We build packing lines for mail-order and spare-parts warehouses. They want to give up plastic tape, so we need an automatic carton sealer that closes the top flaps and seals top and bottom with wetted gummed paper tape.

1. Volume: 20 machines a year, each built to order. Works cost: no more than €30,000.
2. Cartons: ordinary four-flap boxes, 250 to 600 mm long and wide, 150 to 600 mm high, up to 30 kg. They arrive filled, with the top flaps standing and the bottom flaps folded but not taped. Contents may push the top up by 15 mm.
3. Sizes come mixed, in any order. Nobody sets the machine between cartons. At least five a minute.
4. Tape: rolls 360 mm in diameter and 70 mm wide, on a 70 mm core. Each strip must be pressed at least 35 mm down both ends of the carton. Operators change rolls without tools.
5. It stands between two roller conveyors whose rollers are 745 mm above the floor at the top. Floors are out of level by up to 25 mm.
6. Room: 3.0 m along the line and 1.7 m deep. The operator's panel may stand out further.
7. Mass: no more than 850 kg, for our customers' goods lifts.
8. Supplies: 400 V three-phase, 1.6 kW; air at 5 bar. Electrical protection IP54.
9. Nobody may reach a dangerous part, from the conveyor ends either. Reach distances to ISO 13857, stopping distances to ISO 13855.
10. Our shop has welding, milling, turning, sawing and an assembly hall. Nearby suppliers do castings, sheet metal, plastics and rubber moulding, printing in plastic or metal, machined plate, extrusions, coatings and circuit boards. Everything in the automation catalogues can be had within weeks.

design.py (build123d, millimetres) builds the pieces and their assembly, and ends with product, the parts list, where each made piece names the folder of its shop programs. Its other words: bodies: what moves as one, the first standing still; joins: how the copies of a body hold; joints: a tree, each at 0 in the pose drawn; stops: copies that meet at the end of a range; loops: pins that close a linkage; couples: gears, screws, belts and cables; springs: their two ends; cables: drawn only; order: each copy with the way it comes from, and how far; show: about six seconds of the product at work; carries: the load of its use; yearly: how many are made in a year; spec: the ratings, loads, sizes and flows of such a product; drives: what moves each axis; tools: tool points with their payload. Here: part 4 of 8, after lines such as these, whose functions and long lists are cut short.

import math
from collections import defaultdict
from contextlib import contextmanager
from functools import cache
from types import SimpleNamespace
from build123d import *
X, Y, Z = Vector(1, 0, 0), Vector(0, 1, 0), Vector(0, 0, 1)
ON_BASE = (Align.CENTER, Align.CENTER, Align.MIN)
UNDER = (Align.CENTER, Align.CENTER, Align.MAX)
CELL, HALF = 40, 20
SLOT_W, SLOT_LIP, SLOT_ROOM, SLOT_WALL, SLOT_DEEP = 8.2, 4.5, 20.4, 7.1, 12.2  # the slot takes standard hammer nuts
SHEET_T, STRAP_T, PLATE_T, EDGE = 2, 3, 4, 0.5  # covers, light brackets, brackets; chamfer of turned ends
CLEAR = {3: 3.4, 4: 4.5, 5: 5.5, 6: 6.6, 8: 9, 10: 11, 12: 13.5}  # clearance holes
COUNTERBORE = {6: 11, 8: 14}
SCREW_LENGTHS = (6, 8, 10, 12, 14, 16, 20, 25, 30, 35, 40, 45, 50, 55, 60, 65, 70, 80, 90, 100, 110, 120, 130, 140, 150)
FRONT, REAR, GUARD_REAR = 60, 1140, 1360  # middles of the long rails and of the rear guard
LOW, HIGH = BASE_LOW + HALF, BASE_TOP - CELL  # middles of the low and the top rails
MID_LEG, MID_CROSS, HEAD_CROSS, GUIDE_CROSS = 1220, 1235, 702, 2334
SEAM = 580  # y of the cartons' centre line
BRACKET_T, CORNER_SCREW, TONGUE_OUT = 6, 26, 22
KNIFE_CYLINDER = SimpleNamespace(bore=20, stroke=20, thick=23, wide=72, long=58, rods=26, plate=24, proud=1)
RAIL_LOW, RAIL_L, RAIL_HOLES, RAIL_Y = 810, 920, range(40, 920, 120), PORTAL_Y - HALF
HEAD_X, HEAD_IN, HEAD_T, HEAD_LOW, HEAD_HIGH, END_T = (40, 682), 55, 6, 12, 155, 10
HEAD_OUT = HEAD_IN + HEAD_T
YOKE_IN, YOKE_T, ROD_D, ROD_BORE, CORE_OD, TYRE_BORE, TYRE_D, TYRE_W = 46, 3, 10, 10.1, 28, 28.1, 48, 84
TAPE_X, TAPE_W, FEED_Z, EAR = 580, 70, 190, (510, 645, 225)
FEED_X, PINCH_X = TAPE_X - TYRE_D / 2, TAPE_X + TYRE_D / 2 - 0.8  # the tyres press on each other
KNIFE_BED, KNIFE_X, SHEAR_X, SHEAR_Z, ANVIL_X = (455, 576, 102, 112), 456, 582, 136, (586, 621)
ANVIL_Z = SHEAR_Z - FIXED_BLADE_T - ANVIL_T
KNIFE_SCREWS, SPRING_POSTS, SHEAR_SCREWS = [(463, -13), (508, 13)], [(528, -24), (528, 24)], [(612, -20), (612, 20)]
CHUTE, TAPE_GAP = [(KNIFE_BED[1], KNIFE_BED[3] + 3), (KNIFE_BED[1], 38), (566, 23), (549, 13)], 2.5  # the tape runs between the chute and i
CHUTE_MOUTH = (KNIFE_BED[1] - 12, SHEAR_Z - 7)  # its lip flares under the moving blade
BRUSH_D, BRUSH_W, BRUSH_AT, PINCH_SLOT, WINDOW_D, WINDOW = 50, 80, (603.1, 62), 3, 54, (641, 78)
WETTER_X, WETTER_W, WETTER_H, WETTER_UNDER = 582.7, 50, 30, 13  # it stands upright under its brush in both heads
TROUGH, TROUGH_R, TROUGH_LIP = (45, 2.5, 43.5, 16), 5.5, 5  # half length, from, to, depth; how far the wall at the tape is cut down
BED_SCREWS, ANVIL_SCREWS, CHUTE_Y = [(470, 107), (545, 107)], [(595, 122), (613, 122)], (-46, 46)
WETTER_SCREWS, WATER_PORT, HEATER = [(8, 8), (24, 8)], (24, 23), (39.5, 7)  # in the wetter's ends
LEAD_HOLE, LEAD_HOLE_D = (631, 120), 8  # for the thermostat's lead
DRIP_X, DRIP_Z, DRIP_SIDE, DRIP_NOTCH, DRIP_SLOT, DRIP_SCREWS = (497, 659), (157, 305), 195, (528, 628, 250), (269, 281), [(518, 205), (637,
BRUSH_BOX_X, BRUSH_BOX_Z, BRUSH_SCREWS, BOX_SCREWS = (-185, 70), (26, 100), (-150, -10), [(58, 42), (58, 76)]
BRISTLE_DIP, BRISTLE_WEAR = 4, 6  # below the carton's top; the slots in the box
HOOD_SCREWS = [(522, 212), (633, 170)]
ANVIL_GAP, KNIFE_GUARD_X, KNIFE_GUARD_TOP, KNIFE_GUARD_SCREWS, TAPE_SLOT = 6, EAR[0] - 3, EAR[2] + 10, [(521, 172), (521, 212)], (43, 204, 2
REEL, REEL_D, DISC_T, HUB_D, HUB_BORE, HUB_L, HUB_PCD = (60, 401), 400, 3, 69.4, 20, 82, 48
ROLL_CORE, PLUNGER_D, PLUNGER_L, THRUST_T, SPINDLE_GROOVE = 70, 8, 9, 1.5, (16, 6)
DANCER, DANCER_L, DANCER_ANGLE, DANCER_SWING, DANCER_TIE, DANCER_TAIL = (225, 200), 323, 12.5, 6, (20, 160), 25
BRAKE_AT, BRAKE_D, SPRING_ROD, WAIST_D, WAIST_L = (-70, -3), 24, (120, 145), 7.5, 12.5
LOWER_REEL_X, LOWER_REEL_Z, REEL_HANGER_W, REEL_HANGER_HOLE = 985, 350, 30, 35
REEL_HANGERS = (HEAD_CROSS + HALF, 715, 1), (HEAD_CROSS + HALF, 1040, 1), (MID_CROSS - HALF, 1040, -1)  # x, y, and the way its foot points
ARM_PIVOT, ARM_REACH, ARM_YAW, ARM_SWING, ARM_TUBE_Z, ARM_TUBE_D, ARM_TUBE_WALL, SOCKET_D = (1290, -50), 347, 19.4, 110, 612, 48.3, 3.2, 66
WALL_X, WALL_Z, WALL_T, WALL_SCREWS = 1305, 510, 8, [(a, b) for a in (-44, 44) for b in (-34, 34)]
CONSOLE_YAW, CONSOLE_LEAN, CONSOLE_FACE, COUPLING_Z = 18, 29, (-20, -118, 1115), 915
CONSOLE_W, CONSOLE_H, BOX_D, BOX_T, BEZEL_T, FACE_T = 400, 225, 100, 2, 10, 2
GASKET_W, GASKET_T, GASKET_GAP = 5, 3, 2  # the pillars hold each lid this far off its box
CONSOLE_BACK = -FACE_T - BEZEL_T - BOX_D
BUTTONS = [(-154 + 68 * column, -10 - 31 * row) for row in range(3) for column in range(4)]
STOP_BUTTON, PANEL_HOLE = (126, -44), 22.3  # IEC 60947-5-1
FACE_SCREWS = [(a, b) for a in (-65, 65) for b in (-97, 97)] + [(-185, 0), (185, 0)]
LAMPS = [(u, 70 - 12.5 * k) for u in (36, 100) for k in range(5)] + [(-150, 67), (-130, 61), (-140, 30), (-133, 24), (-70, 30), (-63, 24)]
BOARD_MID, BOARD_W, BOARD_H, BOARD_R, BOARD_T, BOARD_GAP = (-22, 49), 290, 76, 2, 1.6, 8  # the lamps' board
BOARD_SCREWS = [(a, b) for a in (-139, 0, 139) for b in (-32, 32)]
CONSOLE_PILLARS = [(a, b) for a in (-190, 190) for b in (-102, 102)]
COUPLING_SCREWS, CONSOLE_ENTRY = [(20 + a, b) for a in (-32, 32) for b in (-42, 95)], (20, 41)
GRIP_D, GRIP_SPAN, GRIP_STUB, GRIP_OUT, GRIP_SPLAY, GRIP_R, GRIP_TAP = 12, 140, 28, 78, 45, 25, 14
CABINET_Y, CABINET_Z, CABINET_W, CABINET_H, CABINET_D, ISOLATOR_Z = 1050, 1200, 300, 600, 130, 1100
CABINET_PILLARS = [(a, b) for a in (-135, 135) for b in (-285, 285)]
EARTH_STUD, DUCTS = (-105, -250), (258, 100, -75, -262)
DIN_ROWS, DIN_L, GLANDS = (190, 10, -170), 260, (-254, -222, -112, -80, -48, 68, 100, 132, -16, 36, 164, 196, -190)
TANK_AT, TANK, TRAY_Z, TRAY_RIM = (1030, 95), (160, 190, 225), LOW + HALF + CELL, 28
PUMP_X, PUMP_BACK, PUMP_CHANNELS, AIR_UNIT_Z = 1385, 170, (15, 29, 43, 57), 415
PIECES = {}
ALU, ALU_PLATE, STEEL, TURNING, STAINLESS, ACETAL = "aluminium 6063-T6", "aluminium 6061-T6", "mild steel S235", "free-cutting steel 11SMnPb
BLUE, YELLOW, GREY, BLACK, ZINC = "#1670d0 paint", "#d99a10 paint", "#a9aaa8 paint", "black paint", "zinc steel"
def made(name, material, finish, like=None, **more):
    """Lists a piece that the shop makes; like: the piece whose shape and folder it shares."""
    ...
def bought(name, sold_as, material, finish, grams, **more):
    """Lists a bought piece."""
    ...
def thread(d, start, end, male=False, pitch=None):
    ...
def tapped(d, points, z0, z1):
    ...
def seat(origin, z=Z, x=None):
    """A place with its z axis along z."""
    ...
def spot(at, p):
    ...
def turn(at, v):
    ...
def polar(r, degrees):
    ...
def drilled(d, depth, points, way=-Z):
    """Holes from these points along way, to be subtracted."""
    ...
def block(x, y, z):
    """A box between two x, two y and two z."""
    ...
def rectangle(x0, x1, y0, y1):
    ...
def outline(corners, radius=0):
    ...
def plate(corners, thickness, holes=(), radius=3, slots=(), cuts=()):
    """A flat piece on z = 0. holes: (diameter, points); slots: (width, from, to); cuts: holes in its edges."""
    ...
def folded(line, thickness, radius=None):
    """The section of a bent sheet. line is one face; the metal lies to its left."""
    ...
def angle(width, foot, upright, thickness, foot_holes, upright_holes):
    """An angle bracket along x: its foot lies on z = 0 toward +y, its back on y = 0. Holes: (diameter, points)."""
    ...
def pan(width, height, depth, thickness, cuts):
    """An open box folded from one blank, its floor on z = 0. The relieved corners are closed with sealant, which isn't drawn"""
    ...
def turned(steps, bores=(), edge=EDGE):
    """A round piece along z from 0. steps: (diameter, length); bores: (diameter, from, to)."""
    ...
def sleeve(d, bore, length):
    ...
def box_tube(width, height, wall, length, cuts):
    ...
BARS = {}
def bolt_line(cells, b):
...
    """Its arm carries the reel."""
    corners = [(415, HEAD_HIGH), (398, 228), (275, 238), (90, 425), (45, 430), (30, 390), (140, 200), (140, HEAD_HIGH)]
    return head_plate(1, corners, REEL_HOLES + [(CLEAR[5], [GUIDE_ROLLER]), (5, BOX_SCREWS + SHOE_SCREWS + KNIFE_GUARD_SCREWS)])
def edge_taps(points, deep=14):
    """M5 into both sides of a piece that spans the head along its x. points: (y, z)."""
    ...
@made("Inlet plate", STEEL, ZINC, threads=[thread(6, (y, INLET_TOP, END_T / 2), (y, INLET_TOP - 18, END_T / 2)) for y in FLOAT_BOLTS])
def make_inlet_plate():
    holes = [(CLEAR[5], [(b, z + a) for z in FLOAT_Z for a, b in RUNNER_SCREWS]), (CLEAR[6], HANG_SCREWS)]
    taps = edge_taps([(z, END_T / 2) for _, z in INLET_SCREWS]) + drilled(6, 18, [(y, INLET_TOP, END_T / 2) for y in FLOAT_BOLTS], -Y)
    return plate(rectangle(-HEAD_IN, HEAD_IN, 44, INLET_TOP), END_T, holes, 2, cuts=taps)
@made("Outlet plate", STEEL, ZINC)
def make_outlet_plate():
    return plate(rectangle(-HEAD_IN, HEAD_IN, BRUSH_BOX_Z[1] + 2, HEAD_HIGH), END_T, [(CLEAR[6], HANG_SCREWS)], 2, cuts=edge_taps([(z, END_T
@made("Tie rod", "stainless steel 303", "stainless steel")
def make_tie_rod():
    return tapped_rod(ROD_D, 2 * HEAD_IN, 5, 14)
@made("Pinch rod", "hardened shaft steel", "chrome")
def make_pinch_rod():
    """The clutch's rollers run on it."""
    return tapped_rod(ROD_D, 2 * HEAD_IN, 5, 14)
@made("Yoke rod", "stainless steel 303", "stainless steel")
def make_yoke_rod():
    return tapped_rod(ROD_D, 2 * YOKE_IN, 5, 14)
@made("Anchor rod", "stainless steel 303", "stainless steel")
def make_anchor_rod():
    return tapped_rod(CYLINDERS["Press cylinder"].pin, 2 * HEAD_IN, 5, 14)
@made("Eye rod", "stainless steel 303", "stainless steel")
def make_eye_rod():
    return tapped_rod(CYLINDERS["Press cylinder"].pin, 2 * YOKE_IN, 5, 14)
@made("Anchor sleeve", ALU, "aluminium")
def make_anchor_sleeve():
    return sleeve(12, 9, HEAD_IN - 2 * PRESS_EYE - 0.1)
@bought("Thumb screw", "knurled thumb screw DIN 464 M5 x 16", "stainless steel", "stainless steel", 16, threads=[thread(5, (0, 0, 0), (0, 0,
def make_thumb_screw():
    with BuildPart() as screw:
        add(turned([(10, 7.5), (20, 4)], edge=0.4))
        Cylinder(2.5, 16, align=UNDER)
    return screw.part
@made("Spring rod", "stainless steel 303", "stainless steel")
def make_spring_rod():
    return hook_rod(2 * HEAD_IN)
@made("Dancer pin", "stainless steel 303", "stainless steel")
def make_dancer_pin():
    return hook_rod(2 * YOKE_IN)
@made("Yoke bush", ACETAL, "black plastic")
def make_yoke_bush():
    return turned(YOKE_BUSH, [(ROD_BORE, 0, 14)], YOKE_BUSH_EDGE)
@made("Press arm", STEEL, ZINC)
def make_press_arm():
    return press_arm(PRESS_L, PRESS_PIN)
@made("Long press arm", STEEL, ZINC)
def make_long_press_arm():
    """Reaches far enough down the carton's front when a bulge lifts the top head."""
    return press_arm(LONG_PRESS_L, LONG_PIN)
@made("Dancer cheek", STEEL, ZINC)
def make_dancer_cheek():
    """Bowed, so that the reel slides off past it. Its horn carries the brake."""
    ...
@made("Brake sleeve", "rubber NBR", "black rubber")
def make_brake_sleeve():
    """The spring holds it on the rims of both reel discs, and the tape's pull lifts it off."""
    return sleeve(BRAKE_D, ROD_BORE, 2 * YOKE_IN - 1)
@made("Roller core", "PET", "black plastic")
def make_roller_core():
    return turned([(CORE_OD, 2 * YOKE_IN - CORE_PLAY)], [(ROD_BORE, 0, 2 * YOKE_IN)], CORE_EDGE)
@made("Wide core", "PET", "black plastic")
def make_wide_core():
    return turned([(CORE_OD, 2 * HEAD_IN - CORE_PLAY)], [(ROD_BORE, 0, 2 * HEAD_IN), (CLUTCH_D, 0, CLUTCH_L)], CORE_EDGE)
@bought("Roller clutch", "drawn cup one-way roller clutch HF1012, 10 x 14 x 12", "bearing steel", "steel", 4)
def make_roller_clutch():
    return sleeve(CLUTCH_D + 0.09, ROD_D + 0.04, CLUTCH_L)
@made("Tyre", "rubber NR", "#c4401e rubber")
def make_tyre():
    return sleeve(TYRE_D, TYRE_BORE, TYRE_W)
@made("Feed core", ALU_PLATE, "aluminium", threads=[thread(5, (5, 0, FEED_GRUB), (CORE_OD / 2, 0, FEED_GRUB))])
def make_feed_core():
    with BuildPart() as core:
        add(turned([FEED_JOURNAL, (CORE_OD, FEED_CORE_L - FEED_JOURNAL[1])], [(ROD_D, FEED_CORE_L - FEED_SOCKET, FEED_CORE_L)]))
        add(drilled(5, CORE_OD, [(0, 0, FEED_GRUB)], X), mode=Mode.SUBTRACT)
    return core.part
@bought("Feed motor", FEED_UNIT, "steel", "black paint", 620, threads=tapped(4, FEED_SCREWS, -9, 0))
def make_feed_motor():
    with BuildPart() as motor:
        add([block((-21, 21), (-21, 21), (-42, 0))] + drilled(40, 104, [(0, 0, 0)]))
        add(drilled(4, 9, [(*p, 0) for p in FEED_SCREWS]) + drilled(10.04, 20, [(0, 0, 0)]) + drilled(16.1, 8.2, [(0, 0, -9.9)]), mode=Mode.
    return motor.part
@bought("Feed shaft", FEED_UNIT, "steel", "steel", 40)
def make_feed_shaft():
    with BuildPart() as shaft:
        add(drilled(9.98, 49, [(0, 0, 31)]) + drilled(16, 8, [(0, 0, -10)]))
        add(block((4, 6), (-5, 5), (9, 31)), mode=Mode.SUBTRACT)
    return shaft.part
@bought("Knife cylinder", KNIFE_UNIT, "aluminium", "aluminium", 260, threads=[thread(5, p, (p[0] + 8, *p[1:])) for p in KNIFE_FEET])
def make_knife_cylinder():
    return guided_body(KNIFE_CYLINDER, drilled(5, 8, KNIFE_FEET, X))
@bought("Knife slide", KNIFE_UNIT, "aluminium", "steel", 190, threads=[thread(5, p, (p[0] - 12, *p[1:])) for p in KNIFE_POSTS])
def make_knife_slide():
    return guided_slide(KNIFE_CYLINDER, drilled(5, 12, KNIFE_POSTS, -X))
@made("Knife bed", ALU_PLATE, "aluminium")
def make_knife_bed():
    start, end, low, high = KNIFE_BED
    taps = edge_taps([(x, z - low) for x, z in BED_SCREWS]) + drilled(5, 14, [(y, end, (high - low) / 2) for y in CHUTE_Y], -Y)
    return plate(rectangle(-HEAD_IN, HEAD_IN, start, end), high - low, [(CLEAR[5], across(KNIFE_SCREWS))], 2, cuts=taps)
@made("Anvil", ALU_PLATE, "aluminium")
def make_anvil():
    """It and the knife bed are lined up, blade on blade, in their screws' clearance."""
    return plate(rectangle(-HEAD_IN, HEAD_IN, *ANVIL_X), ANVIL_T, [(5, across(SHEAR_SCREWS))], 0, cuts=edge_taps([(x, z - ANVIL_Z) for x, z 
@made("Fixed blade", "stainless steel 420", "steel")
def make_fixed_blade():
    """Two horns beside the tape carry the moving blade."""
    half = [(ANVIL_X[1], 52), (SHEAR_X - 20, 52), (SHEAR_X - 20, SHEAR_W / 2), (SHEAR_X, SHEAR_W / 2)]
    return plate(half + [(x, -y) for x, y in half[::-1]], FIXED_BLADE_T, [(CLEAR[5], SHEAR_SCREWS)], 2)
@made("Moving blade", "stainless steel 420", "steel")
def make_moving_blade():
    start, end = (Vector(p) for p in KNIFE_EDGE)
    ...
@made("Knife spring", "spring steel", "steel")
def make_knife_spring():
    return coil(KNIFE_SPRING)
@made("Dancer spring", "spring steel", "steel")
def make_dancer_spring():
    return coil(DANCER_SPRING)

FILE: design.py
@made("Chute", STAINLESS, "stainless steel")
def make_chute():
    """Its lip gathers the curled end of the cut tape. The wetting brush rolls the tape against it; its end lays the tape in the carton's way."""
    with BuildPart() as chute:
        extrude(Plane.XZ * folded([CHUTE_MOUTH, *CHUTE], SHEET_T), amount=HEAD_IN - 1, both=True)
        add(drilled(CLEAR[5], SHEET_T, [(KNIFE_BED[1], y, sum(KNIFE_BED[2:]) / 2) for y in CHUTE_Y], X), mode=Mode.SUBTRACT)
    return chute.part


@made("Tape guide", STAINLESS, "stainless steel")
def make_tape_guide():
    """Closes the chute from the knife to past the brush, which reaches through its window."""
    off, (x, knee), bend = SHEET_T + TAPE_GAP, CHUTE[1], (Vector(CHUTE[2]) - Vector(CHUTE[1])).get_angle(-Y)
    corner = Vector(x + off, knee - off * math.tan(math.radians(bend / 2)))
    line = [(ANVIL_X[1], ANVIL_Z), (x + off, ANVIL_Z), corner, corner + Vector(CHUTE[2]) - Vector(CHUTE[1])]
    with BuildPart() as guide:
        extrude(Plane.XZ * folded(line, SHEET_T), amount=CHUTE_Y[1] + 6, both=True)
        add(block((x, BRUSH_AT[0]), (-BRUSH_W / 2 - 2, BRUSH_W / 2 + 2), (BRUSH_AT[1] - 16, BRUSH_AT[1] + 16)), mode=Mode.SUBTRACT)
        add(drilled(CLEAR[5], SHEET_T, [(*p, ANVIL_Z) for p in SHEAR_SCREWS]), mode=Mode.SUBTRACT)
        add([block((x, ANVIL_X[1]), sorted((s * BRUSH_W / 2, s * HEAD_IN)), (ANVIL_Z - 14, ANVIL_Z)) for s in (-1, 1)], mode=Mode.SUBTRACT)  # clear of the chute's screws
    return guide.part


HEATER_D, HEATER_L, HEATER_GRUB, THERMOSTAT_AT = 6.5, 100, -25, 22


@made("Wetter", STAINLESS, "stainless steel")
def make_wetter():
    """An open trough; x spans the head. Water comes in at one end and is drawn off at the other, below the lip."""
    half, front, back, deep = TROUGH
    with BuildPart() as wetter:
        add(block((-HEAD_IN, HEAD_IN), (0, WETTER_W), (0, WETTER_H)))
        extrude(Plane.XY.offset(WETTER_H) * outline(rectangle(-half, half, front, back), TROUGH_R), amount=-deep, mode=Mode.SUBTRACT)
        add(block((-BRUSH_W / 2 - 2, BRUSH_W / 2 + 2), (0, front + TROUGH_R), (WETTER_H - TROUGH_LIP, WETTER_H)), mode=Mode.SUBTRACT)
        add(edge_taps(WETTER_SCREWS + [WATER_PORT]) + drilled(HEATER_D, 2 * HEAD_IN, [(-HEAD_IN, *HEATER)], X), mode=Mode.SUBTRACT)
        add(drilled(4, 10, [(x, WETTER_W, HEATER[1]) for x in (HEATER_GRUB, THERMOSTAT_AT)], -Y), mode=Mode.SUBTRACT)
    return wetter.part


@bought("Wetting brush", f"roller brush {BRUSH_D} x {BRUSH_W}, natural bristle, core 20 x 109, bore 10", "PP", "#c9b083 plastic", 60)
def make_wetting_brush():
    end = (20, HEAD_IN - 0.5 - BRUSH_W / 2)
    return turned([end, (BRUSH_D, BRUSH_W), end], [(ROD_BORE, 0, 2 * HEAD_IN)])

@made("Drip tray", STAINLESS, "stainless steel")
def make_drip_tray():
    """Shuts in the bottom head's feed and knife from below, and catches what runs off the tape. The tape enters by the slot."""
    middle, floor, half = sum(DRIP_X) / 2, DRIP_Z[1], HEAD_OUT + SHEET_T
    cuts = [block((DRIP_NOTCH[0] - middle, DRIP_NOTCH[1] - middle), (-half, half), (floor - DRIP_NOTCH[2], floor)),
            block((DRIP_X[0] + SHEET_T - middle, DRIP_X[1] - SHEET_T - middle), (-half, half), (floor - DRIP_SIDE, floor)),
            block((DRIP_X[1] - middle - SHEET_T, DRIP_X[1] - middle), (-TAPE_W / 2 - 7, TAPE_W / 2 + 7), (floor - DRIP_SLOT[1], floor - DRIP_SLOT[0]))]
    return pan(DRIP_X[1] - DRIP_X[0], 2 * half, floor - DRIP_Z[0], SHEET_T, cuts + drilled(CLEAR[5], 2 * half, [(x - middle, -half, floor - z) for x, z in DRIP_SCREWS], Y))


@bought("Grommet", f"push-in cable grommet for an {LEAD_HOLE_D} mm hole, bore 4", "rubber EPDM", "black rubber", 0.5)
def make_grommet():
    return turned([(LEAD_HOLE_D + 0.3, HEAD_T), (LEAD_HOLE_D + 4, 1.5)], [(4, 0, HEAD_T + 1.5)], edge=0)


@bought("Heater", "cartridge heater 6.5 x 100, stainless, 24 V AC 50 W, with thermal fuse", "stainless steel", "stainless steel", 22)
def make_heater():
    return turned([(HEATER_D - 0.04, HEATER_L + 10)], edge=0.3)


@bought("Thermostat", "bimetal thermostat 65 C, opens on rise, 24 V 5 A, stud M4", "brass", "black plastic", 8, threads=[thread(4, (0, 0, 0), (0, 0, -6), True)])
def make_thermostat():
    with BuildPart() as thermostat:
        add(drilled(4, 6, [(0, 0, 0)]) + drilled(16, 11, [(0, 0, 0)], Z) + [block((x - 0.4, x + 0.4), (-3, 3), (11, 19)) for x in (-5, 5)])
    return thermostat.part


@bought("Hose barb", "hose fitting M5, for tube 6 x 4", "brass", "brass", 3, threads=[thread(5, (0, 0, 0), (0, 0, -5), True)])
def make_hose_barb():
    with BuildPart() as barb:
        add(drilled(5, 5, [(0, 0, 0)]) + drilled(8, 8, [(0, 0, 0)], Z) + drilled(4.6, 18, [(0, 0, 0)], Z))
        add(drilled(2.5, 23, [(0, 0, 18)]), mode=Mode.SUBTRACT)
    return barb.part


@made("Feed hood", STEEL, BLACK)
def make_feed_hood():
    start, end, top = 402, 660, EAR[2] + 14
    with BuildPart() as hood:
        extrude(Plane.YZ.offset(start) * folded([(HEAD_OUT, top), (-HEAD_OUT - 2, top), (-HEAD_OUT - 2, HEAD_HIGH + 3)], SHEET_T), amount=end - start)
        add(drilled(CLEAR[5], 2, [(x, -HEAD_OUT, z) for x, z in HOOD_SCREWS], -Y) + drilled(28, 2, [(PINCH_X, -HEAD_OUT, FEED_Z)], -Y), mode=Mode.SUBTRACT)
    return hood.part


@made("Knife guard", STAINLESS, "stainless steel")
def make_knife_guard():
    """Shuts the top head's knife and feed nip off from the outlet, but for the tape's slot. Its tail closes the gap under the hood."""
    x, low, top, shoulder, (half, *slot) = KNIFE_GUARD_X, KNIFE_BED[3] + 2, KNIFE_GUARD_TOP, HEAD_HIGH + 4, TAPE_SLOT
    web, outer, notch = (x - SHEET_T, x), HEAD_OUT + SHEET_T, KNIFE_CYLINDER.wide / 2 + 2
    with BuildPart() as guard:
        extrude(Plane.XY.offset(low) * folded([(x, 1 - HEAD_OUT), (x, HEAD_OUT), (EAR[1], HEAD_OUT)], SHEET_T), amount=top - low)
        add([block((web[0], EAR[1]), sorted((s * (HEAD_IN - 1), s * outer)), (low, shoulder)) for s in (-1, 1)], mode=Mode.SUBTRACT)  # between the head's plates
        add(block(web, (-notch, notch), (low, low + KNIFE_CYLINDER.thick)), mode=Mode.SUBTRACT)
        add(block((FEED_X - 24, EAR[1]), (HEAD_OUT, outer), (low, FEED_Z + 24)), mode=Mode.SUBTRACT)  # clear of the feed motor
        add([block(web, (-half, half), slot)] + drilled(CLEAR[5], SHEET_T, [(u, HEAD_OUT, z) for u, z in KNIFE_GUARD_SCREWS], Y), mode=Mode.SUBTRACT)
    return guard.part


@made("Anvil cover", STAINLESS, "stainless steel")
def make_anvil_cover():
    """Lies on the top head's fixed blade, and shuts the way up to the knife between the anvil and the inlet plate"""
    return plate(rectangle(SHEAR_SCREWS[0][0] - 9, HEAD_X[1] - END_T - ANVIL_GAP, 1 - HEAD_IN, HEAD_IN - 1), SHEET_T, [(CLEAR[5], SHEAR_SCREWS)])


@made("Brush box", STEEL, BLUE)
def make_brush_box():
    (start, end), (low, top), half = BRUSH_BOX_X, BRUSH_BOX_Z, HEAD_OUT + 2
    with BuildPart() as box:
        extrude(Plane.YZ.offset(start) * folded([(half, low), (half, top), (-half, top), (-half, low)], SHEET_T), amount=end - start)
        add(block((HEAD_X[0] - 2, end), (-half, half), (top - 6, top)), mode=Mode.SUBTRACT)
        with BuildSketch(Plane.XZ):
            with Locations(*[(x, z + BRISTLE_WEAR / 2) for x, z in BOX_SCREWS]):
                SlotCenterToCenter(BRISTLE_WEAR, CLEAR[5], rotation=90)
        extrude(amount=half, both=True, mode=Mode.SUBTRACT)
        add(drilled(CLEAR[6], 2, [(x, 0, top) for x in BRUSH_SCREWS]), mode=Mode.SUBTRACT)
    return box.part


@bought("Long brush", "lath brush 210 x 76, nylon bristle, trimmed to a lead-in, two M6 inserts", "PP", "#e4e2dc plastic", 380, threads=tapped(6, [(x, 0) for x in BRUSH_SCREWS], -14, 0))
def make_long_brush():
    with BuildPart() as brush:
        tips = SHEET_T - BRUSH_BOX_Z[1] - BRISTLE_DIP
        add(block((-180, 30), (-38, 38), (-30, 0)))
        extrude(Plane.XZ * outline([(-174, -30), (-174, tips), (-16, tips), (24, tips + 14), (24, -30)]), amount=TAPE_W / 2, both=True)
        add(drilled(6, 14, [(x, 0, 0) for x in BRUSH_SCREWS]), mode=Mode.SUBTRACT)
    return brush.part


HUB_SCREWS = [polar(HUB_PCD / 2, a) for a in (30, 150, 270)]
REEL_HALF = HUB_L / 2 + DISC_T
SPINDLE_L, JOURNAL_D, JOURNAL_L, COLLAR_D, SPINDLE_TAP = HEAD_IN + REEL_HALF + 0.3, HUB_BORE - 0.05, 2 * REEL_HALF + THRUST_T + 0.4, 30, 20
GROOVE_FROM = REEL_HALF + 0.3 - SPINDLE_GROOVE[1] / 2


@made("Reel spindle", TURNING, ZINC)
def make_reel_spindle():
    """A set screw in the hub runs in its groove, and keeps the hub on while the knob is off."""
    steps = [(JOURNAL_D, GROOVE_FROM), SPINDLE_GROOVE, (JOURNAL_D, JOURNAL_L - GROOVE_FROM - SPINDLE_GROOVE[1]), (COLLAR_D, SPINDLE_L - JOURNAL_L)]
    return turned(steps, [(8, 0, SPINDLE_TAP), (8, SPINDLE_L - SPINDLE_TAP, SPINDLE_L)])


@bought("Thrust washer", f"plain thrust washer 20 x 36 x {THRUST_T}, plastic", "filled pa6 with solid lubricant", "dark grey plastic", 1.5)
def make_thrust_washer():
    return sleeve(36, 20.2, THRUST_T)


@made("Reel hub", ACETAL, "black plastic")
def make_reel_hub():
    """The 70 mm core of a tape reel slides over it."""
    with BuildPart() as hub:
        add(turned([(HUB_D, HUB_L)], [(HUB_BORE, 0, HUB_L)], 1))
        add(drilled(5, 16, [(*p, HUB_L) for p in HUB_SCREWS]) + drilled(5, 16, [(*p, 0) for p in HUB_SCREWS], Z) + drilled(5, HUB_D / 2, [(0, 0, HUB_L / 2)], Y), mode=Mode.SUBTRACT)
        add([hole for s in (-1, 1) for hole in drilled(PLUNGER_D, HUB_D / 2, [(s * HUB_D / 2, 0, HUB_L / 2)], X * -s)], mode=Mode.SUBTRACT)
    return hub.part


@bought("Ball plunger", f"press-in ball plunger {PLUNGER_D} x {PLUNGER_L}, stroke 1.5, 20 N", "stainless steel", "stainless steel", 2)
def make_ball_plunger():
    """Drawn with its ball pushed in by the reel's core, which lies on z = 0."""
    with BuildPart() as plunger:
        add(drilled(PLUNGER_D + 0.06, PLUNGER_L, [(0, 0, -0.7)]))
        with Locations((0, 0, -3.22)):
            Sphere(3.25)
    return plunger.part


@made("Reel disc", "aluminium 5052-H32", BLACK)
def make_reel_disc():
    with BuildPart() as disc:
        with BuildSketch():
            Circle(REEL_D / 2)
            Circle(10.1, mode=Mode.SUBTRACT)
            with Locations(*HUB_SCREWS):
                Circle(CLEAR[5] / 2, mode=Mode.SUBTRACT)
        extrude(amount=DISC_T)
    return disc.part


@bought("Reel knob", "knurled knob 40, stud M8 x 16", "PA6", "black plastic", 35, threads=[thread(8, (0, 0, 0), (0, 0, -16), True)])
def make_reel_knob():
    with BuildPart() as knob:
        add(turned([(32, 8), (42, 14)], edge=1))
        Cylinder(4, 16, align=UNDER)
    return knob.part


@bought("Tape roll", f"gummed paper tape, reel 360 x {TAPE_W}, core 70", "paper", "#8a5a3a paint", 5400, prop=True)
def make_tape_roll():
    # The length that is threaded over the rollers isn't drawn
    return sleeve(360, ROLL_CORE, TAPE_W)


@bought("Wide washer", "washer ISO 7093, 5.3 x 15 x 1.2", "mild steel", ZINC, 1.4)
def make_wide_washer():
    return sleeve(15, 5.3, 1.2)


LOWER_REEL_SEAT = seat((LOWER_REEL_X - REEL[1], SEAM + spot(DANCER_SEAT, Z * DANCER_L).X + CORE_OD / 2, LOWER_REEL_Z), X, -Y)
REEL_PLATE_SCREWS = [tuple(spot(LOWER_REEL_SEAT.inverse(), (x + way * REEL_HANGER_HOLE, y, 0)))[::2] for x, y, way in REEL_HANGERS]
REEL_HANGER_LOW = LOWER_REEL_Z - HEAD_OUT - BRACKET_T
REEL_HANGER_SCREWS = [(0, HIGH + z - REEL_HANGER_LOW) for z in (-HALF, HALF)]


@made("Reel plate", STEEL, BLUE, threads=tapped(5, [DANCER_STOP], 0, HEAD_T) + tapped(6, REEL_PLATE_SCREWS, 0, HEAD_T))
def make_reel_plate():
    (back, low), (_, high) = REEL_PLATE_SCREWS[1:]
    ear = [(SPRING_ROD[0] + s * half, z) for s, half, z in ((-1, 33, low - 18), (-1, 18, SPRING_ROD[1] - 15), (1, 18, SPRING_ROD[1] - 15), (1, 33, low - 18))]
    corners = [(back - HALF, low - 18), *ear, (250, low - 18), (250, 260), (100, 440), (back + 30, high + 18), (back - HALF, high + 18)]
    return plate(corners, HEAD_T, REEL_HOLES + [(6, REEL_PLATE_SCREWS)], 10)


@made("Reel hanger", STEEL, ZINC)
def make_reel_hanger():
    return angle(REEL_HANGER_W, REEL_HANGER_HOLE + 18, REEL_HANGER_SCREWS[1][1] + 15, BRACKET_T, (CLEAR[6], [(0, REEL_HANGER_HOLE)]), (CLEAR[6], REEL_HANGER_SCREWS))


# ---------------------------------------------------------------- console
WALL_FIXINGS = [(x, HIGH - HALF - WALL_Z) for x in (-44, 0, 44)]
STAY_SCREWS, STAY_DROP = [(-25, HALF), (25, HALF)], 10
CONSOLE = Rot(Z=CONSOLE_YAW - ARM_YAW) * Pos(CONSOLE_FACE) * Rot(X=90 - CONSOLE_LEAN)  # the face's middle, from the floor under the upright tube
WALL_JOINT, ARM_GREY = f"wall joint with elbow for support arm tube 48, swivels {ARM_SWING} degrees", "#5d6064 paint"
SOCKET_FROM, SOCKET_TO, WALL_Y = 40, 88, CELL - WALL_T - ARM_PIVOT[1]
WALL_HOLES = [(WALL_X - ARM_PIVOT[0] + x, WALL_Z + z) for x, z in WALL_SCREWS]


@made("Wall plate", STEEL, ZINC, threads=tapped(8, WALL_SCREWS, 0, WALL_T))
def make_wall_plate():
    return plate(rectangle(-60, 60, -50, 78), WALL_T, [(CLEAR[6], WALL_FIXINGS), (8, WALL_SCREWS)], 4)


@made("Wall stay", STEEL, ZINC)
def make_wall_stay():
    """Backs the wall plate's lower end against the middle leg."""
    return angle(80, 38, 70, PLATE_T, (CLEAR[6], STAY_SCREWS), (11, [(-WALL_SCREWS[0][1] - STAY_DROP, WALL_X + WALL_SCREWS[0][0] - MID_LEG - HALF)]))


@bought("Wall joint", WALL_JOINT, "cast aluminium", ARM_GREY, 1300)
def make_wall_joint():
    off, low, top = WALL_X - ARM_PIVOT[0], WALL_Z - 44, WALL_Z + 50
    with BuildPart() as joint_body:
        add(block((off - 56, off + 56), (WALL_Y - 12, WALL_Y), (low, WALL_Z + 46)))
        fillet(joint_body.edges().filter_by(Axis.Y), 8)
        add(drilled(76, top - low, [(0, 0, top)]) + [block((-18, 38), (0, WALL_Y), (low, WALL_Z + 46))])
        add(drilled(44.1, top - low, [(0, 0, top)]) + drilled(54.2, 10.2, [(0, 0, top - 49.9)]) + drilled(CLEAR[8], 12, [(x, WALL_Y, z) for x, z in WALL_HOLES], -Y), mode=Mode.SUBTRACT)
        with BuildSketch(Plane.XY.offset(top)):
            SlotArc(CenterArc((0, 0), 30, 180 + ARM_YAW, ARM_SWING), 6.04)  # limits the swing
        extrude(amount=-6, mode=Mode.SUBTRACT)
    return joint_body.part


def elbow(leg):
    """One arm along +x with a socket for the tube, one along z to leg."""
    with BuildPart() as body:
        add(drilled(SOCKET_D, SOCKET_TO, [(0, 0, 0)], X) + drilled(SOCKET_D + 6, abs(leg) + 33, [(0, 0, leg)], Z * -math.copysign(1, leg)))
        add(drilled(ARM_TUBE_D + 0.2, SOCKET_TO, [(SOCKET_FROM, 0, 0)], X) + drilled(34, SOCKET_TO, [(0, 0, 0)], X) + drilled(34, abs(leg) + 17, [(0, 0, leg)], Z * -math.copysign(1, leg)), mode=Mode.SUBTRACT)
        add(drilled(6, 80, [(GRUB_AT, -40, 0)], Y), mode=Mode.SUBTRACT)
    return body.part


def grub_threads(x, z):
    """Two set screws reach into the tube's cross hole."""
    return [thread(6, (x, s * ARM_TUBE_D / 2, z), (x, s * SOCKET_D / 2, z)) for s in (-1, 1)]


GRUB_AT, WALL_TOP = 68, WALL_Z + 50 - ARM_TUBE_Z


@bought("Wall elbow", WALL_JOINT, "cast aluminium", ARM_GREY, 800, threads=grub_threads(GRUB_AT, 0))
def make_wall_elbow():
    with BuildPart() as body:
        add([elbow(WALL_TOP + 0.1)] + drilled(44, 62, [(0, 0, WALL_TOP + 1)]) + drilled(54, 10, [(0, 0, WALL_TOP - 50)]) + drilled(6, 6, [(30, 0, WALL_TOP + 1)]))
        add(drilled(34, 70, [(0, 0, WALL_TOP + 5)]), mode=Mode.SUBTRACT)
    return body.part


@bought("Arm elbow", "elbow for support arm tube 48", "cast aluminium", ARM_GREY, 750, threads=grub_threads(GRUB_AT, 0) + grub_threads(0, GRUB_AT))
def make_arm_elbow():
    with BuildPart() as body:
        add(elbow(SOCKET_TO))
        add(drilled(ARM_TUBE_D + 0.2, SOCKET_TO, [(0, 0, SOCKET_FROM)], Z) + drilled(6, 80, [(0, -40, GRUB_AT)], Y), mode=Mode.SUBTRACT)
    return body.part


def arm_tube(length):
    with BuildPart() as tube:
        add(sleeve(ARM_TUBE_D, ARM_TUBE_D - 2 * ARM_TUBE_WALL, length))
        add(drilled(6.2, 60, [(0, -30, z) for z in (GRUB_AT - SOCKET_FROM, length - GRUB_AT + SOCKET_FROM)], Y), mode=Mode.SUBTRACT)
    return tube.part


@made("Arm tube", STAINLESS, "stainless steel")
def make_arm_tube():
    return arm_tube(ARM_REACH - 2 * SOCKET_FROM)


@made("Upright tube", STAINLESS, "stainless steel")
def make_upright_tube():
    return arm_tube(COUPLING_Z + 48 - ARM_TUBE_Z - SOCKET_FROM)


@bought("Coupling", "tilted enclosure coupling for support arm tube 48", "cast aluminium", ARM_GREY, 850,
        threads=grub_threads(0, COUPLING_Z + HALF) + [thread(6, spot(CONSOLE, (*p, CONSOLE_BACK)), spot(CONSOLE, (*p, CONSOLE_BACK - 12))) for p in COUPLING_SCREWS])
def make_coupling():
    with BuildPart() as coupling:
        add(drilled(SOCKET_D, 260, [(0, 0, COUPLING_Z)], Z))
        add(CONSOLE * block((-100, 100), (-112, 200), (CONSOLE_BACK, 50)), mode=Mode.SUBTRACT)
        add(CONSOLE * block((-22, 62), (-55, 110), (CONSOLE_BACK - 12, CONSOLE_BACK)))
        add(drilled(ARM_TUBE_D + 0.2, 48, [(0, 0, COUPLING_Z)], Z) + drilled(34, 260, [(0, 0, COUPLING_Z)], Z) + drilled(6, 80, [(0, -40, COUPLING_Z + HALF)], Y), mode=Mode.SUBTRACT)
        add(drilled(6, 12, [spot(CONSOLE, (*p, CONSOLE_BACK)) for p in COUPLING_SCREWS], turn(CONSOLE, -Z)), mode=Mode.SUBTRACT)
    return coupling.part


GRIP_ENDS = [(s * CONSOLE_W / 2, v * GRIP_SPAN / 2, BOX_D - 22) for s in (-1, 1) for v in (-1, 1)]


@made("Console box", STEEL, GREY)
def make_console_box():
    floor = [(CLEAR[5], CONSOLE_PILLARS), (CLEAR[6], COUPLING_SCREWS), (44, [CONSOLE_ENTRY])]
    cuts = [hole for d, points in floor for hole in drilled(d, BOX_T, [(*p, 0) for p in points], Z)]
    return pan(CONSOLE_W, CONSOLE_H, BOX_D - GASKET_GAP, BOX_T, cuts + drilled(CLEAR[6], CONSOLE_W, GRIP_ENDS[:2], X))


def gasket(width, height):
    window = block((GASKET_W - width / 2, width / 2 - GASKET_W), (GASKET_W - height / 2, height / 2 - GASKET_W), (0, GASKET_T))
    return plate(rectangle(-width / 2, width / 2, -height / 2, height / 2), GASKET_T, radius=2, cuts=[window])


@made("Console gasket", "foam", "black rubber")
def make_console_gasket():
    return gasket(CONSOLE_W + 2, CONSOLE_H + 2)


@made("Box pillar", ALU_PLATE, "aluminium")
def make_box_pillar():
    return tapped_rod(10, BOX_D - BOX_T, 5, 14)


@made("Bezel", ALU_PLATE, "#47494c paint")
def make_bezel():
    half_w, half_h = CONSOLE_W / 2 + 3, CONSOLE_H / 2 + 3
    window = extrude(outline(rectangle(25 - half_w, half_w - 25, 25 - half_h, half_h - 25), 8), amount=BEZEL_T)
    return plate(rectangle(-half_w, half_w, -half_h, half_h), BEZEL_T, [(CLEAR[5], CONSOLE_PILLARS), (3, FACE_SCREWS)], 10, cuts=[window])


BOARD_POSTS = [(BOARD_MID[0] + a, BOARD_MID[1] + b) for a, b in BOARD_SCREWS]


@made("Console face", "aluminium 5052-H32", "#e6e6e2 paint")
def make_console_face():
    corners = [(s * u, t * v) for s, t, turn_round in ((1, 1, 1), (-1, 1, -1), (-1, -1, 1), (1, -1, -1)) for u, v in [(191, 91), (179, 103)][::turn_round]]
    return plate(corners, FACE_T, [(PANEL_HOLE, BUTTONS + [STOP_BUTTON]), (3, LAMPS), (CLEAR[3], FACE_SCREWS), (4.2, BOARD_POSTS)], 2)


GRIP_SIDE = [Vector(), X * GRIP_STUB, X * GRIP_STUB + X.rotate(Axis.Y, -GRIP_SPLAY) * GRIP_OUT]
GRIP_PATH = [p - Y * GRIP_SPAN / 2 for p in GRIP_SIDE] + [p + Y * GRIP_SPAN / 2 for p in GRIP_SIDE[::-1]]


@made("Grip", STEEL, BLACK)
def make_grip():
    with BuildPart() as grip:
        with BuildLine() as path:
            FilletPolyline(*GRIP_PATH, radius=GRIP_R)
        with BuildSketch(Plane(GRIP_PATH[0], z_dir=X)):
            Circle(GRIP_D / 2)
        sweep(path=path.line)
        add(drilled(6, GRIP_TAP, [GRIP_PATH[0], GRIP_PATH[-1]], X), mode=Mode.SUBTRACT)
    return grip.part


def panel_device(head, cuts=()):
    """A 22 mm operator: its head stands on z = 0, its barrel and terminals lie behind."""
    with BuildPart() as device:
        add(turned(head, edge=0.8))
        add(drilled(22, 42, [(0, 0, 0)]) + [block((x - 2, x + 2), (-3, 3), (-50, -42)) for x in (-6, 6)])
        if cuts:
            add(cuts, mode=Mode.SUBTRACT)
    return device.part


BARREL = [thread(22, (0, 0, 0), (0, 0, -42), True, 1)]


@bought("Button body", "operator body 22 mm with panel seal, IP65, contact block or LED, 24 V 2 A", "PA6", "#2c2d30 plastic", 32, threads=BARREL)
def make_button_body():
    # The panel seals that come with the operators aren't drawn
    return panel_device([(29, 9)], drilled(21.96, 6, [(0, 0, 9)]))


@bought("Stop button", "emergency stop button 22 mm with panel seal, IP65, mushroom 40, twist release, 2 NC, 24 V 2 A", "PA6", "#d8271c plastic", 60, threads=BARREL)
def make_stop_button():
    return panel_device([(28, 16), (40, 11), (34, 3)])


ISOLATOR, ISOLATOR_SCREWS, ISOLATOR_D = "enclosed main switch, IP65, 4 poles, 400 V 16 A, lockable, with two glands", [(0, -66), (0, 66)], 65


@bought("Main switch", ISOLATOR, "PA6", "#d8271c plastic", 140)
def make_main_switch():
    return panel_device([(60, 8), (46, 22)], [block(x, (-30, 30), (14, 30)) for x in ((-30, -6), (6, 30))])


@bought("Switch box", ISOLATOR, "PC", "#b4b5b3 plastic", 190)
def make_switch_box():
    """It stands outside the guard, on the rear post at the outlet."""
    with BuildPart() as box:
        add(block((-40, 40), (-55, 55), (0, ISOLATOR_D)))
        fillet(box.edges().filter_by(Axis.Z), 6)
        add([block((-10, 10), (-75, 75), (0, 4))] + drilled(22, 20, [(x, -55, 30) for x in (-24, 24)], -Y))
        add([block((-36, 36), (-51, 51), (4, ISOLATOR_D - 3))] + drilled(22, 3, [(0, 0, ISOLATOR_D)]) + drilled(CLEAR[5], 4, [(*p, 4) for p in ISOLATOR_SCREWS]), mode=Mode.SUBTRACT)
    return box.part


@bought("Stop disc", "self-adhesive legend disc 60 for emergency stop buttons", "ABS", "#f2d21b plastic", 3)
def make_stop_disc():
    return sleeve(62, PANEL_HOLE, 1)


@bought("Button nut", "ring nut M22x1 for 22 mm operators", "PA6", "black plastic", 3, threads=[thread(22, (0, 0, 0), (0, 0, 6), pitch=1)])
def make_button_nut():
    return sleeve(28, 22, 6)


@cache
def make_cap():
    return turned([(22.04, 8)], edge=1)


@bought("Selector knob", "selector knob for 22 mm operators, two positions", "PA6", "black plastic", 5)
def make_selector_knob():
    with BuildPart() as knob:
        add(make_cap())
        with Locations(Pos(Z=8) * Rot(Z=-40)):
            Box(7, 26, 13, align=ON_BASE)
    return knob.part


@cache
def make_light_pipe():
    return turned([(3.06, FACE_T + BOARD_GAP - 1.5), (5, 1.5)], edge=0.3)


COLOURS = {"Green": "#1f9e4a", "Black": "#1c1c1c", "Red": "#d8271c", "Blue": "#1f7fe0", "Yellow": "#f2d21b", "White": "#e8e8e8"}
for colour, shade in COLOURS.items():
    bought(colour + " cap", f"cap for 22 mm operators, {colour.lower()}", "PC", shade + " plastic", 3)(make_cap)
for colour in ("Green", "Red"):
    bought(colour + " light pipe", f"press-in light pipe 3 x 8.5, {colour.lower()}", "PC", COLOURS[colour] + " plastic", 0.1)(make_light_pipe)

PIECES["Standoff"] = {"bought": "STANDOFF M3x10"}


@cache
def make_standoff():
    return sleeve(4.2, 3, FACE_T + BOARD_GAP)


@made("Lamp board", "FR4", "green")
def make_lamp_board():
    return plate(rectangle(-BOARD_W / 2, BOARD_W / 2, -BOARD_H / 2, BOARD_H / 2), BOARD_T, [(3.2, BOARD_SCREWS)], BOARD_R)


# ---------------------------------------------------------------- electrical box
CABINET_FIXINGS = [(CABINET_Y - RAIL_Y, v) for v in (-240, -80, 80, 240)]
DIN_SCREWS, GLAND_Z = [(s * (DIN_L / 2 - 7), v) for v in DIN_ROWS for s in (-1, 1)], 26


@made("Cabinet", STEEL, GREY)
def make_cabinet():
    floor = drilled(CLEAR[5], BOX_T, [(*p, 0) for p in CABINET_PILLARS + DIN_SCREWS], Z) + drilled(CLEAR[6], BOX_T, [(*p, 0) for p in CABINET_FIXINGS + [EARTH_STUD]], Z)
    entries = [(-CABINET_W / 2, v, GLAND_Z) for v in GLANDS]
    return pan(CABINET_W, CABINET_H, CABINET_D - GASKET_GAP, BOX_T, floor + drilled(20.3, BOX_T, entries[:-1], X) + drilled(12.3, BOX_T, entries[-1:], X))


@made("Cabinet lid", STEEL, GREY)
def make_cabinet_lid():
    return plate(rectangle(-CABINET_W / 2, CABINET_W / 2, -CABINET_H / 2, CABINET_H / 2), BOX_T, [(CLEAR[5], CABINET_PILLARS), (CLEAR[6], [EARTH_STUD])])


@made("Cabinet pillar", ALU_PLATE, "aluminium")
def make_cabinet_pillar():
    return tapped_rod(10, CABINET_D - BOX_T, 5, 14)


@made("Cabinet gasket", "foam", "black rubber")
def make_cabinet_gasket():
    return gasket(CABINET_W, CABINET_H)


PIECES["Earth stud"] = {"bought": "ISO4017 M6x16"}


def make_earth_stud():
    return make_screw("Hex", 6, 16)


PIECES["Sealing washer"] = {"bought": "NYLON M5"}


def make_sealing_washer():
    return make_washer(5)


@bought("Lock washer", "serrated lock washer DIN 6798 A 6.4", "spring steel", ZINC, 0.4)
def make_lock_washer():
    return sleeve(11, 6.4, 0.7)


@bought("Earth lug", "crimp ring terminal M6, 1.5-2.5 mm2", "copper", "steel", 1.3)
def make_earth_lug():
    with BuildPart() as lug:
        add([sleeve(12, 6.4, 0.8), block((-2.5, 2.5), (5, 12), (0, 0.8)), block((-2.5, 2.5), (11, 22), (0, 4.5))])
    return lug.part


def cable_gland(name, m, least, most, flats, grams):
    """Lists a gland of EN 62444 and its lock nut."""
    def gland():
        with BuildPart() as body:
            with BuildSketch():
                RegularPolygon(flats / 2, 6, major_radius=False)
            extrude(amount=5)
            add(drilled(m, 10, [(0, 0, 0)]) + drilled(flats - 1, 24, [(0, 0, 0)], Z))
            add(drilled(most, 34, [(0, 0, 24)]), mode=Mode.SUBTRACT)
        return body.part

    def nut():
        with BuildPart() as ring:
            with BuildSketch():
                RegularPolygon(flats / 2 + 1, 6, major_radius=False)
                Circle(m / 2, mode=Mode.SUBTRACT)
            extrude(amount=5)
        return ring.part
    nylon = "PA6", "#8d8f90 plastic"
    return (bought(name, f"cable gland M{m}x1.5, for cable {least} to {most}, IP68", *nylon, grams[0], threads=[thread(m, (0, 0, 0), (0, 0, -10), True, 1.5)])(gland),
            bought(name + " nut", f"lock nut M{m}x1.5", *nylon, grams[1], threads=[thread(m, (0, 0, 0), (0, 0, 5), pitch=1.5)])(nut))


make_cable_gland, make_cable_gland_nut = cable_gland("Cable gland", 20, 6, 13, 24, (11, 2))
make_earth_gland, make_earth_gland_nut = cable_gland("Earth gland", 12, 2.5, 6.5, 15, (4, 1))


@bought("Din rail", f"top hat rail 35 x 7.5 x {DIN_L}, EN 60715", "galvanised steel", ZINC, 88)
def make_din_rail():
    half = [(13.5, 0), (13.5, 6.5), (17.5, 6.5), (17.5, 7.5), (12.5, 7.5), (12.5, 1)]
    with BuildPart() as rail:
        extrude(Plane.YZ * outline(half + [(-y, z) for y, z in half[::-1]]), amount=DIN_L / 2, both=True)
        add(drilled(CLEAR[5], 1, [(u, 0, 1) for u, _ in DIN_SCREWS[:2]]), mode=Mode.SUBTRACT)
    return rail.part


def din_device(name, sold_as, finish, grams, wide, high, deep):
    def make():
        half = [(14, 3), (high / 2, 3), (high / 2, deep - 18), (22.5, deep - 18), (22.5, deep)]
        hook = [(14, 6.5), (17.5, 6.5), (17.5, 7.5)]
        with BuildPart() as device:
            extrude(Plane.YZ * outline(hook[::-1] + half + [(-y, z) for y, z in (hook[::-1] + half)[::-1]]), amount=wide / 2, both=True)
            add(drilled(5, 6, [(x, s * (high / 2 - 8), deep - 18) for s in (-1, 1) for x in range(-int(wide / 2) + 6, int(wide / 2) - 4, 11)]), mode=Mode.SUBTRACT)  # terminals
        return device.part
    DIN_SIZES[name] = wide, high
    return bought(name, sold_as + ", with clip for rail 35", "PA6 V0", finish + " plastic", grams)(make)


DIN_SIZES = {}
make_motor_protector = din_device("Motor protector", "motor circuit breaker, 3 poles, 400 V, 2.5 to 4 A", "#c9c9c4", 260, 45, 97, 99)
make_motor_starter = din_device("Motor starter", "hybrid motor starter with overload protection, 400 V, 0.2 to 2.4 A, control 24 V", "#6d6e70", 210, 22.5, 99, 122)
make_contactor = din_device("Contactor", "contactor, 4 poles, 400 V 9 A, with mirror contact, coil 24 V", "#3a3b3d", 360, 45, 85, 106)
make_circuit_breaker = din_device("Circuit breaker", "circuit breaker, 230 V 4 A", "#e6e6e2", 120, 18, 85, 79)
make_safety_relay = din_device("Safety relay", "safety relay, two channels, 24 V, 3 NO 6 A, 1 NC", "#f2d21b", 190, 22.5, 99, 122)
make_controller = din_device("Controller", "programmable controller 24 V, 48 inputs, 2 analogue inputs, 48 outputs 0.5 A, three 4 A motor outputs, separate load supply", "#55585c", 620, 170, 100, 83)
make_power_supply = din_device("Power supply", "power supply 230 V to 24 V DC, 10 A", "#b9bcc0", 1000, 63, 125, 121)
make_transformer = din_device("Transformer", "safety transformer 230 V to 24 V AC, 160 VA, with fuse", "#2e4a78", 2300, 84, 96, 112)
make_terminal_block = din_device("Terminal block", "terminal strip, 400 V 20 A, with earth terminals", "#8d8f90", 150, 50, 62, 48)


# ---------------------------------------------------------------- water and air
TRAY_BOLTS, STAND_L = [(x, FRONT - TANK_AT[1]) for x in (-40, 40)], 130


@made("Tray stand", STEEL, ZINC)
def make_tray_stand():
    return box_tube(CELL, CELL, 2, STAND_L, drilled(16.5, CELL, [(0, HALF, STAND_L / 2 + x) for x, _ in TRAY_BOLTS], -Y))


@made("Can tray", STAINLESS, "stainless steel")
def make_can_tray():
    return pan(TANK[0] + 12, TANK[1] + 12, TRAY_RIM, SHEET_T, drilled(CLEAR[6], SHEET_T, [(*p, 0) for p in TRAY_BOLTS], Z))


CAN_NECK, CAP_HOLES = (-10, -52), [polar(11, a) for a in (135, 225, 45, 315)]


@bought("Water can", "canister 5 litres, neck 45", "HDPE", "#e9e9ea plastic", 260)
def make_water_can():
    wide, deep, high = TANK
    shoulder = high - 28
    with BuildPart() as can:
        for wall, mode in ((0, Mode.ADD), (1.5, Mode.SUBTRACT)):
            with BuildPart(mode=mode) as shell:
                add(block((wall - wide / 2, wide / 2 - wall), (wall - deep / 2, deep / 2 - wall), (wall + 5 * bool(wall), shoulder - wall)))
                fillet(shell.edges().filter_by(Axis.Z) + shell.edges().group_by(Axis.Z)[-1], 26 - wall)
        add(block((-wide / 2 + 20, wide / 2 - 20), (-deep / 2 + 20, deep / 2 - 20), (0, 5)), mode=Mode.SUBTRACT)
        with BuildSketch(Plane.YZ):
            with Locations((28, shoulder + 6)):
                RectangleRounded(96, 44, 14)
                RectangleRounded(70, 24, 8, mode=Mode.SUBTRACT)
            with Locations((28, shoulder - 1)):
                Rectangle(100, 40, align=(Align.CENTER, Align.MAX), mode=Mode.SUBTRACT)
        extrude(amount=12, both=True)
        add(drilled(45, 20, [(*CAN_NECK, shoulder - 1)], Z))
        add(drilled(40, 30, [(*CAN_NECK, shoulder - 5)], Z), mode=Mode.SUBTRACT)
    return can.part


@bought("Can cap", "push-on cap for neck 45, with four hose holes", "HDPE", "black plastic", 15)
def make_can_cap():
    with BuildPart() as cap:
        add(turned([(54, 19)], [(44.92, 0, 16)], 1.5))
        add(drilled(7, 19, [(*p, 19) for p in CAP_HOLES]), mode=Mode.SUBTRACT)
    return cap.part


PUMP_FEET, PUMP_SCREWS = [(x, PUMP_BACK + 4 - FRONT) for x in (-25, 25)], [(x, z) for x in (-25, 25) for z in (125, 195)]
PUMP = "peristaltic pump 24 V DC 20 W, four channels, tube 6 x 4"


@made("Pump bracket", STEEL, BLACK)
def make_pump_bracket():
    return angle(80, PUMP_BACK + 4 - FRONT + HALF, 212, PLATE_T, (CLEAR[6], PUMP_FEET), (CLEAR[5], PUMP_SCREWS))


@bought("Pump drive", PUMP, "aluminium", "black paint", 1150, threads=[thread(5, (x, 0, z), (x, 10, z)) for x, z in PUMP_SCREWS] + [thread(20, (0, 30, 100), (0, 30, 110), pitch=1.5)])
def make_pump_drive():
    with BuildPart() as pump:
        add(block((-45, 45), (0, 60), (100, 222)))
        fillet(pump.edges().filter_by(Axis.Y), 8)
        add(drilled(52, 105, [(-45, 30, 185)], -X))
        add(drilled(5, 10, [(x, 0, z) for x, z in PUMP_SCREWS], Y) + drilled(20, 10, [(0, 30, 100)], Z), mode=Mode.SUBTRACT)
    return pump.part


@bought("Pump head", "head for a peristaltic pump, four channels, tube 6 x 4", "PC", "#c8c9c6 plastic", 190, threads=[thread(20, (0, 30, 100), (0, 30, 108), True, 1.5)])
def make_pump_head():
    with BuildPart() as head:
        add(block((-32, 32), (6, 66), (32, 100)))
        fillet(head.edges().filter_by(Axis.Y), 12)
        add(drilled(20, 8, [(0, 30, 100)], Z) + drilled(44, 6, [(0, 66, 64)], Y) + drilled(7, 88, [(-44, y, 78) for y in PUMP_CHANNELS], X))
    return head.part


AIR_SCREWS = [(0, -95), (0, 92)]


@bought("Air unit", "filter regulator, push-in 10, with solenoid dump valve 24 V and wall bracket, 0.5 to 8 bar", "zinc", "#c4c2b8 paint", 900,
        threads=[thread(10, (24, 0, 38), (15, 0, 38), pitch=1), thread(16, (0, -30, 62), (0, -30, 50), pitch=1.5), thread(20, (0, 30, 38), (0, 22, 38), pitch=1.5)])
def make_air_unit():
    """Its bracket lies on z = 0; y points up."""
    with BuildPart() as unit:
        add([block((-15, 15), (-105, 102), (0, 4)), block((-24, 24), (-42, 30), (4, 62)), block((-74, -24), (-25, 22), (14, 60))] + drilled(36, 44, [(0, -42, 36)], -Y) + drilled(9, 12, [(-74, 0, 38)], -X))
        add(drilled(CLEAR[6], 4, [(*p, 4) for p in AIR_SCREWS]) + drilled(10, 9, [(24, 0, 38)], -X) + drilled(16, 12, [(0, -30, 62)]) + drilled(20, 8, [(0, 30, 38)], -Y), mode=Mode.SUBTRACT)
    return unit.part


@bought("Air knob", "regulator bonnet with locking knob, M20x1.5", "PA6", "#f0561a plastic", 30, threads=[thread(20, (0, 0, 0), (0, 0, -7), True, 1.5)])
def make_air_knob():
    with BuildPart() as knob:
        add(turned([(40, 14), (32, 34)], edge=1.5))
        Cylinder(10, 7, align=UNDER)
    return knob.part


@bought("Air inlet", "quick coupling plug with shut-off valve, M16x1.5", "brass", "brass", 90, threads=[thread(16, (0, 0, 0), (0, 0, -10), True, 1.5)])
def make_air_inlet():
    with BuildPart() as inlet:
        add(turned([(24, 26), (16, 16), (11, 20)], edge=1))
        Cylinder(8, 10, align=UNDER)
        add(drilled(7.5, 72, [(0, 0, 62)]), mode=Mode.SUBTRACT)
    return inlet.part


# ---------------------------------------------------------------- putting it together
AT, WHERE, BODIES = defaultdict(list), {}, defaultdict(list, frame=[])
JOINS, JOINTS, STOPS, LOOPS, COUPLES, DRIVES, SPRINGS, CABLES, ORDER = ([] for _ in range(9))
bench = SimpleNamespace(body="frame", place=Location(), steps=ORDER)


@contextmanager
def using(body=None, place=Location()):
    """What follows belongs to this body, and is given in this place's coordinates."""
    before = bench.body, bench.place
    bench.body, bench.place = body or bench.body, bench.place * place
    yield
    bench.body, bench.place = before


def point(p):
    return [round(v, 3) for v in spot(bench.place, p)]


def heading(v):
    return [round(c, 6) for c in turn(bench.place, v)]


def way_in(way, travel):
    """One straight move, or a list of moves from the piece's place outward."""
    return {"path": [heading(move) for move in way]} if isinstance(way, list) else {"from": heading(way), "travel": travel}


@contextmanager
def group(name, way, travel=300, **more):
    """What follows is built aside, and put in as one."""
    outer, bench.steps = bench.steps, []
    yield
    outer += [{"group": name, "steps": bench.steps}, {"put": ["@" + name], **way_in(way, travel), **more}]
    bench.steps = outer


def copy(name, at, body=None):
    AT[name].append(bench.place * at)
    label = f"{name}-{len(AT[name])}"
    WHERE[label] = AT[name][-1]
    BODIES[body or bench.body].append(label)
    return label


def step(labels, way=None, travel=120, **more):
    bench.steps.append({"put": labels, **(way_in(way, travel) if way is not None else {}), **more})
    return labels


def put(name, at, way=Z, travel=120, body=None):
    return step([copy(name, at, body)], way, travel)[0]


def put_all(name, places, way=Z, travel=120):
    return step([copy(name, at) for at in places], way, travel)


def put_unit(parts, at, way=Z, travel=120):
    """The parts of one bought unit: (piece, body) or (piece, body, place in the unit)."""
    return step([copy(name, at * (shift[0] if shift else Location()), body) for name, body, *shift in parts], way, travel)


def wind(name, at, body=None):
    return step([copy(name, at, body)], in_place="wound")[0]


def screws(kind, d, length, points, out, travel=0, then=None):
    # Screws that have no lock nut go in with thread-locking compound, which isn't drawn
    name = f"{kind} screw M{d}x{length}"
    PIECES[name] = {"bought": f"{STANDARD[kind]} M{d}x{length}"}
    return put_all(name, [seat(p, out) for p in points], [out * (length + 5), then] if then else out, max(travel, length + 5))


def shoulder_screw(d, length, at, out, then=None):
    name, (m, threaded, *_) = f"Shoulder screw {d}x{length}", SHOULDERS[d]
    PIECES[name] = {"bought": f"shoulder screw {d} x {length}, M{m}, ISO 7379, 12.9", "material": "alloy steel", "finish": "blackened steel", "threads": [thread(m, (0, 0, 0), (0, 0, -threaded), True)]}
    return put(name, seat(at, out), [out * (length + threaded + 5), then] if then else out, length + threaded + 5)


def nuts(d, points, out, travel=20, then=None):
    PIECES[f"Nut M{d}"] = {"bought": f"ISO4032 M{d}"}
    return put_all(f"Nut M{d}", [seat(p, out) for p in points], [out * travel, then] if then else out, travel)


def lock_nut(d, at, out):
    PIECES[f"Lock nut M{d}"] = {"bought": f"ISO7040 M{d}"}
    return put(f"Lock nut M{d}", seat(at, out), out, 20)


def sealed_screws(length, points, out):
    """M5 through the wall of a box, each on a nylon washer."""
    put_all("Sealing washer", [seat(p, out) for p in points], out, 15)
    screws("Button", 5, length, [Vector(p) + out * WASHERS[5][2] for p in points], out)


def plugged(name, plug, at, length, way, travel):
    """A box section with a plug in each end."""
    with group(f"{name.lower()} {len(AT[name]) + 1}", way, travel):
        tube = put(name, at)
        for end, out in ((0, -Z), (length, Z)):
            JOINS.append([put(plug, at * seat(Z * end, out), turn(at, out), 25), tube, "press"])


def washer(d):
    PIECES[f"Washer M{d}"] = {"bought": f"ISO7089 M{d}"}
    return f"Washer M{d}"


def washers(d, points, out):
    return put_all(washer(d), [seat(p, out) for p in points], out, 15)


def bush(d, length, at, out, housing):
    name = f"Bush {d}x{length}"
    PIECES[name] = {"bought": f"flanged plain bush {d} x {BUSHES[d][0]} x {length}, flange {BUSHES[d][1]}, plastic", "material": "filled pa6 with solid lubricant", "finish": "dark grey plastic"}
    JOINS.append([label := put(name, seat(at, out), out, length + 5), housing, "press"])
    return label


def hammer_nuts(points, out, along, d=6):
    """Each is dropped into its slot and turned a quarter."""
    name = f"Hammer nut M{d}"
    PIECES[name] = {"bought": f"hammer nut for profile 40, slot 8, M{d}, steel", "material": "mild steel", "finish": ZINC, "grams": 4.6, "threads": [thread(d, (0, 0, 2.2), (0, 0, -5))]}
    for p, slot in zip(points, along if isinstance(along, list) else [along] * len(points)):
        step([copy(name, seat(Vector(p) - out * SLOT_LIP, out, slot))], out, 15, turn={"at": point(p), "axis": heading(out), "angle": 90})


def screw_for(least):
    return next(length for length in SCREW_LENGTHS if length >= least)


def on_slots(name, at, holes, grip, along=X, d=6, kind="Cap", way=None, travel=120, sunk=0):
    """Screws a piece, or a unit's parts, to a profile: its face z = 0 seats there. along: the slots, in its coordinates; sunk: how deep the screws lie beside it."""
    with using(place=at):
        hammer_nuts([(x, y, 0) for x, y in holes], Z, along, d)
    way = turn(at, Z) if way is None else way
    labels = put(name, at, way, travel) if isinstance(name, str) else put_unit(name, at, way, travel)
    with using(place=at):
        screws(kind, d, screw_for(grip + 8), [(x, y, grip) for x, y in holes], Z, sunk)
    return labels


def on_threads(name, at, holes, grip, d, length, kind="Cap", way=None, travel=120):
    """Screws a piece to tapped holes under its face z = 0."""
    label = put(name, at, turn(at, Z) if way is None else way, travel)
    with using(place=at):
        screws(kind, d, length, [(x, y, grip) for x, y in holes], Z)
    return label


def bolt_up(label, which=None, travel=0):
    """Puts in the through-bolts of a profile that is in place."""
    spec = BARS[label.rpartition("-")[0]]
    with using(place=bench.place.inverse() * WHERE[label]):
        for b in filter(which, spec.bolts):
            mouth, through, sunk, wide = bolt_line(spec.cells, b)
            if wide > COUNTERBORE[b.d]:  # a washer spreads its load on the slot's floor
                put(washer(b.d), seat(mouth - b.side * sunk, b.side), b.side, 30)
                sunk -= WASHERS[b.d][2]
            screws("Cap", b.d, screw_for(through - sunk + (14 if b.d == 8 else 8)), [mouth - b.side * sunk], b.side, travel)


def bar_on_slots(name, at, way, along, which=lambda b: b.d == 6, travel=120):
    """Bolts a profile flat against another one, to hammer nuts."""
    for b in filter(which, BARS[name].bolts):
        mouth, through, *_ = bolt_line(BARS[name].cells, b)
        hammer_nuts([spot(at, mouth - b.side * through)], turn(at, b.side), along)
    bolt_up(label := put(name, at, way, travel), which)
    return label


def along_x(x, y, z):
    return seat((x, y, z), X, Y)


def along_y(x, y, z):
    return seat((x, y, z), Y, -X)


def joint(name, kind, on, at, axis, travel=None, **more):
    """The body that moves has the joint's name."""
    JOINTS.append({"name": name, "type": kind, "on": on, "moves": name, "at": point(at), "axis": heading(axis), **({"range": [round(v, 2) for v in travel]} if travel else {}), **more})


def drive(name, by, rated, peak, speed, **more):
    DRIVES.append({"joint": name, "by": list(by), "rated": rated, "peak": peak, "speed": speed, **more})
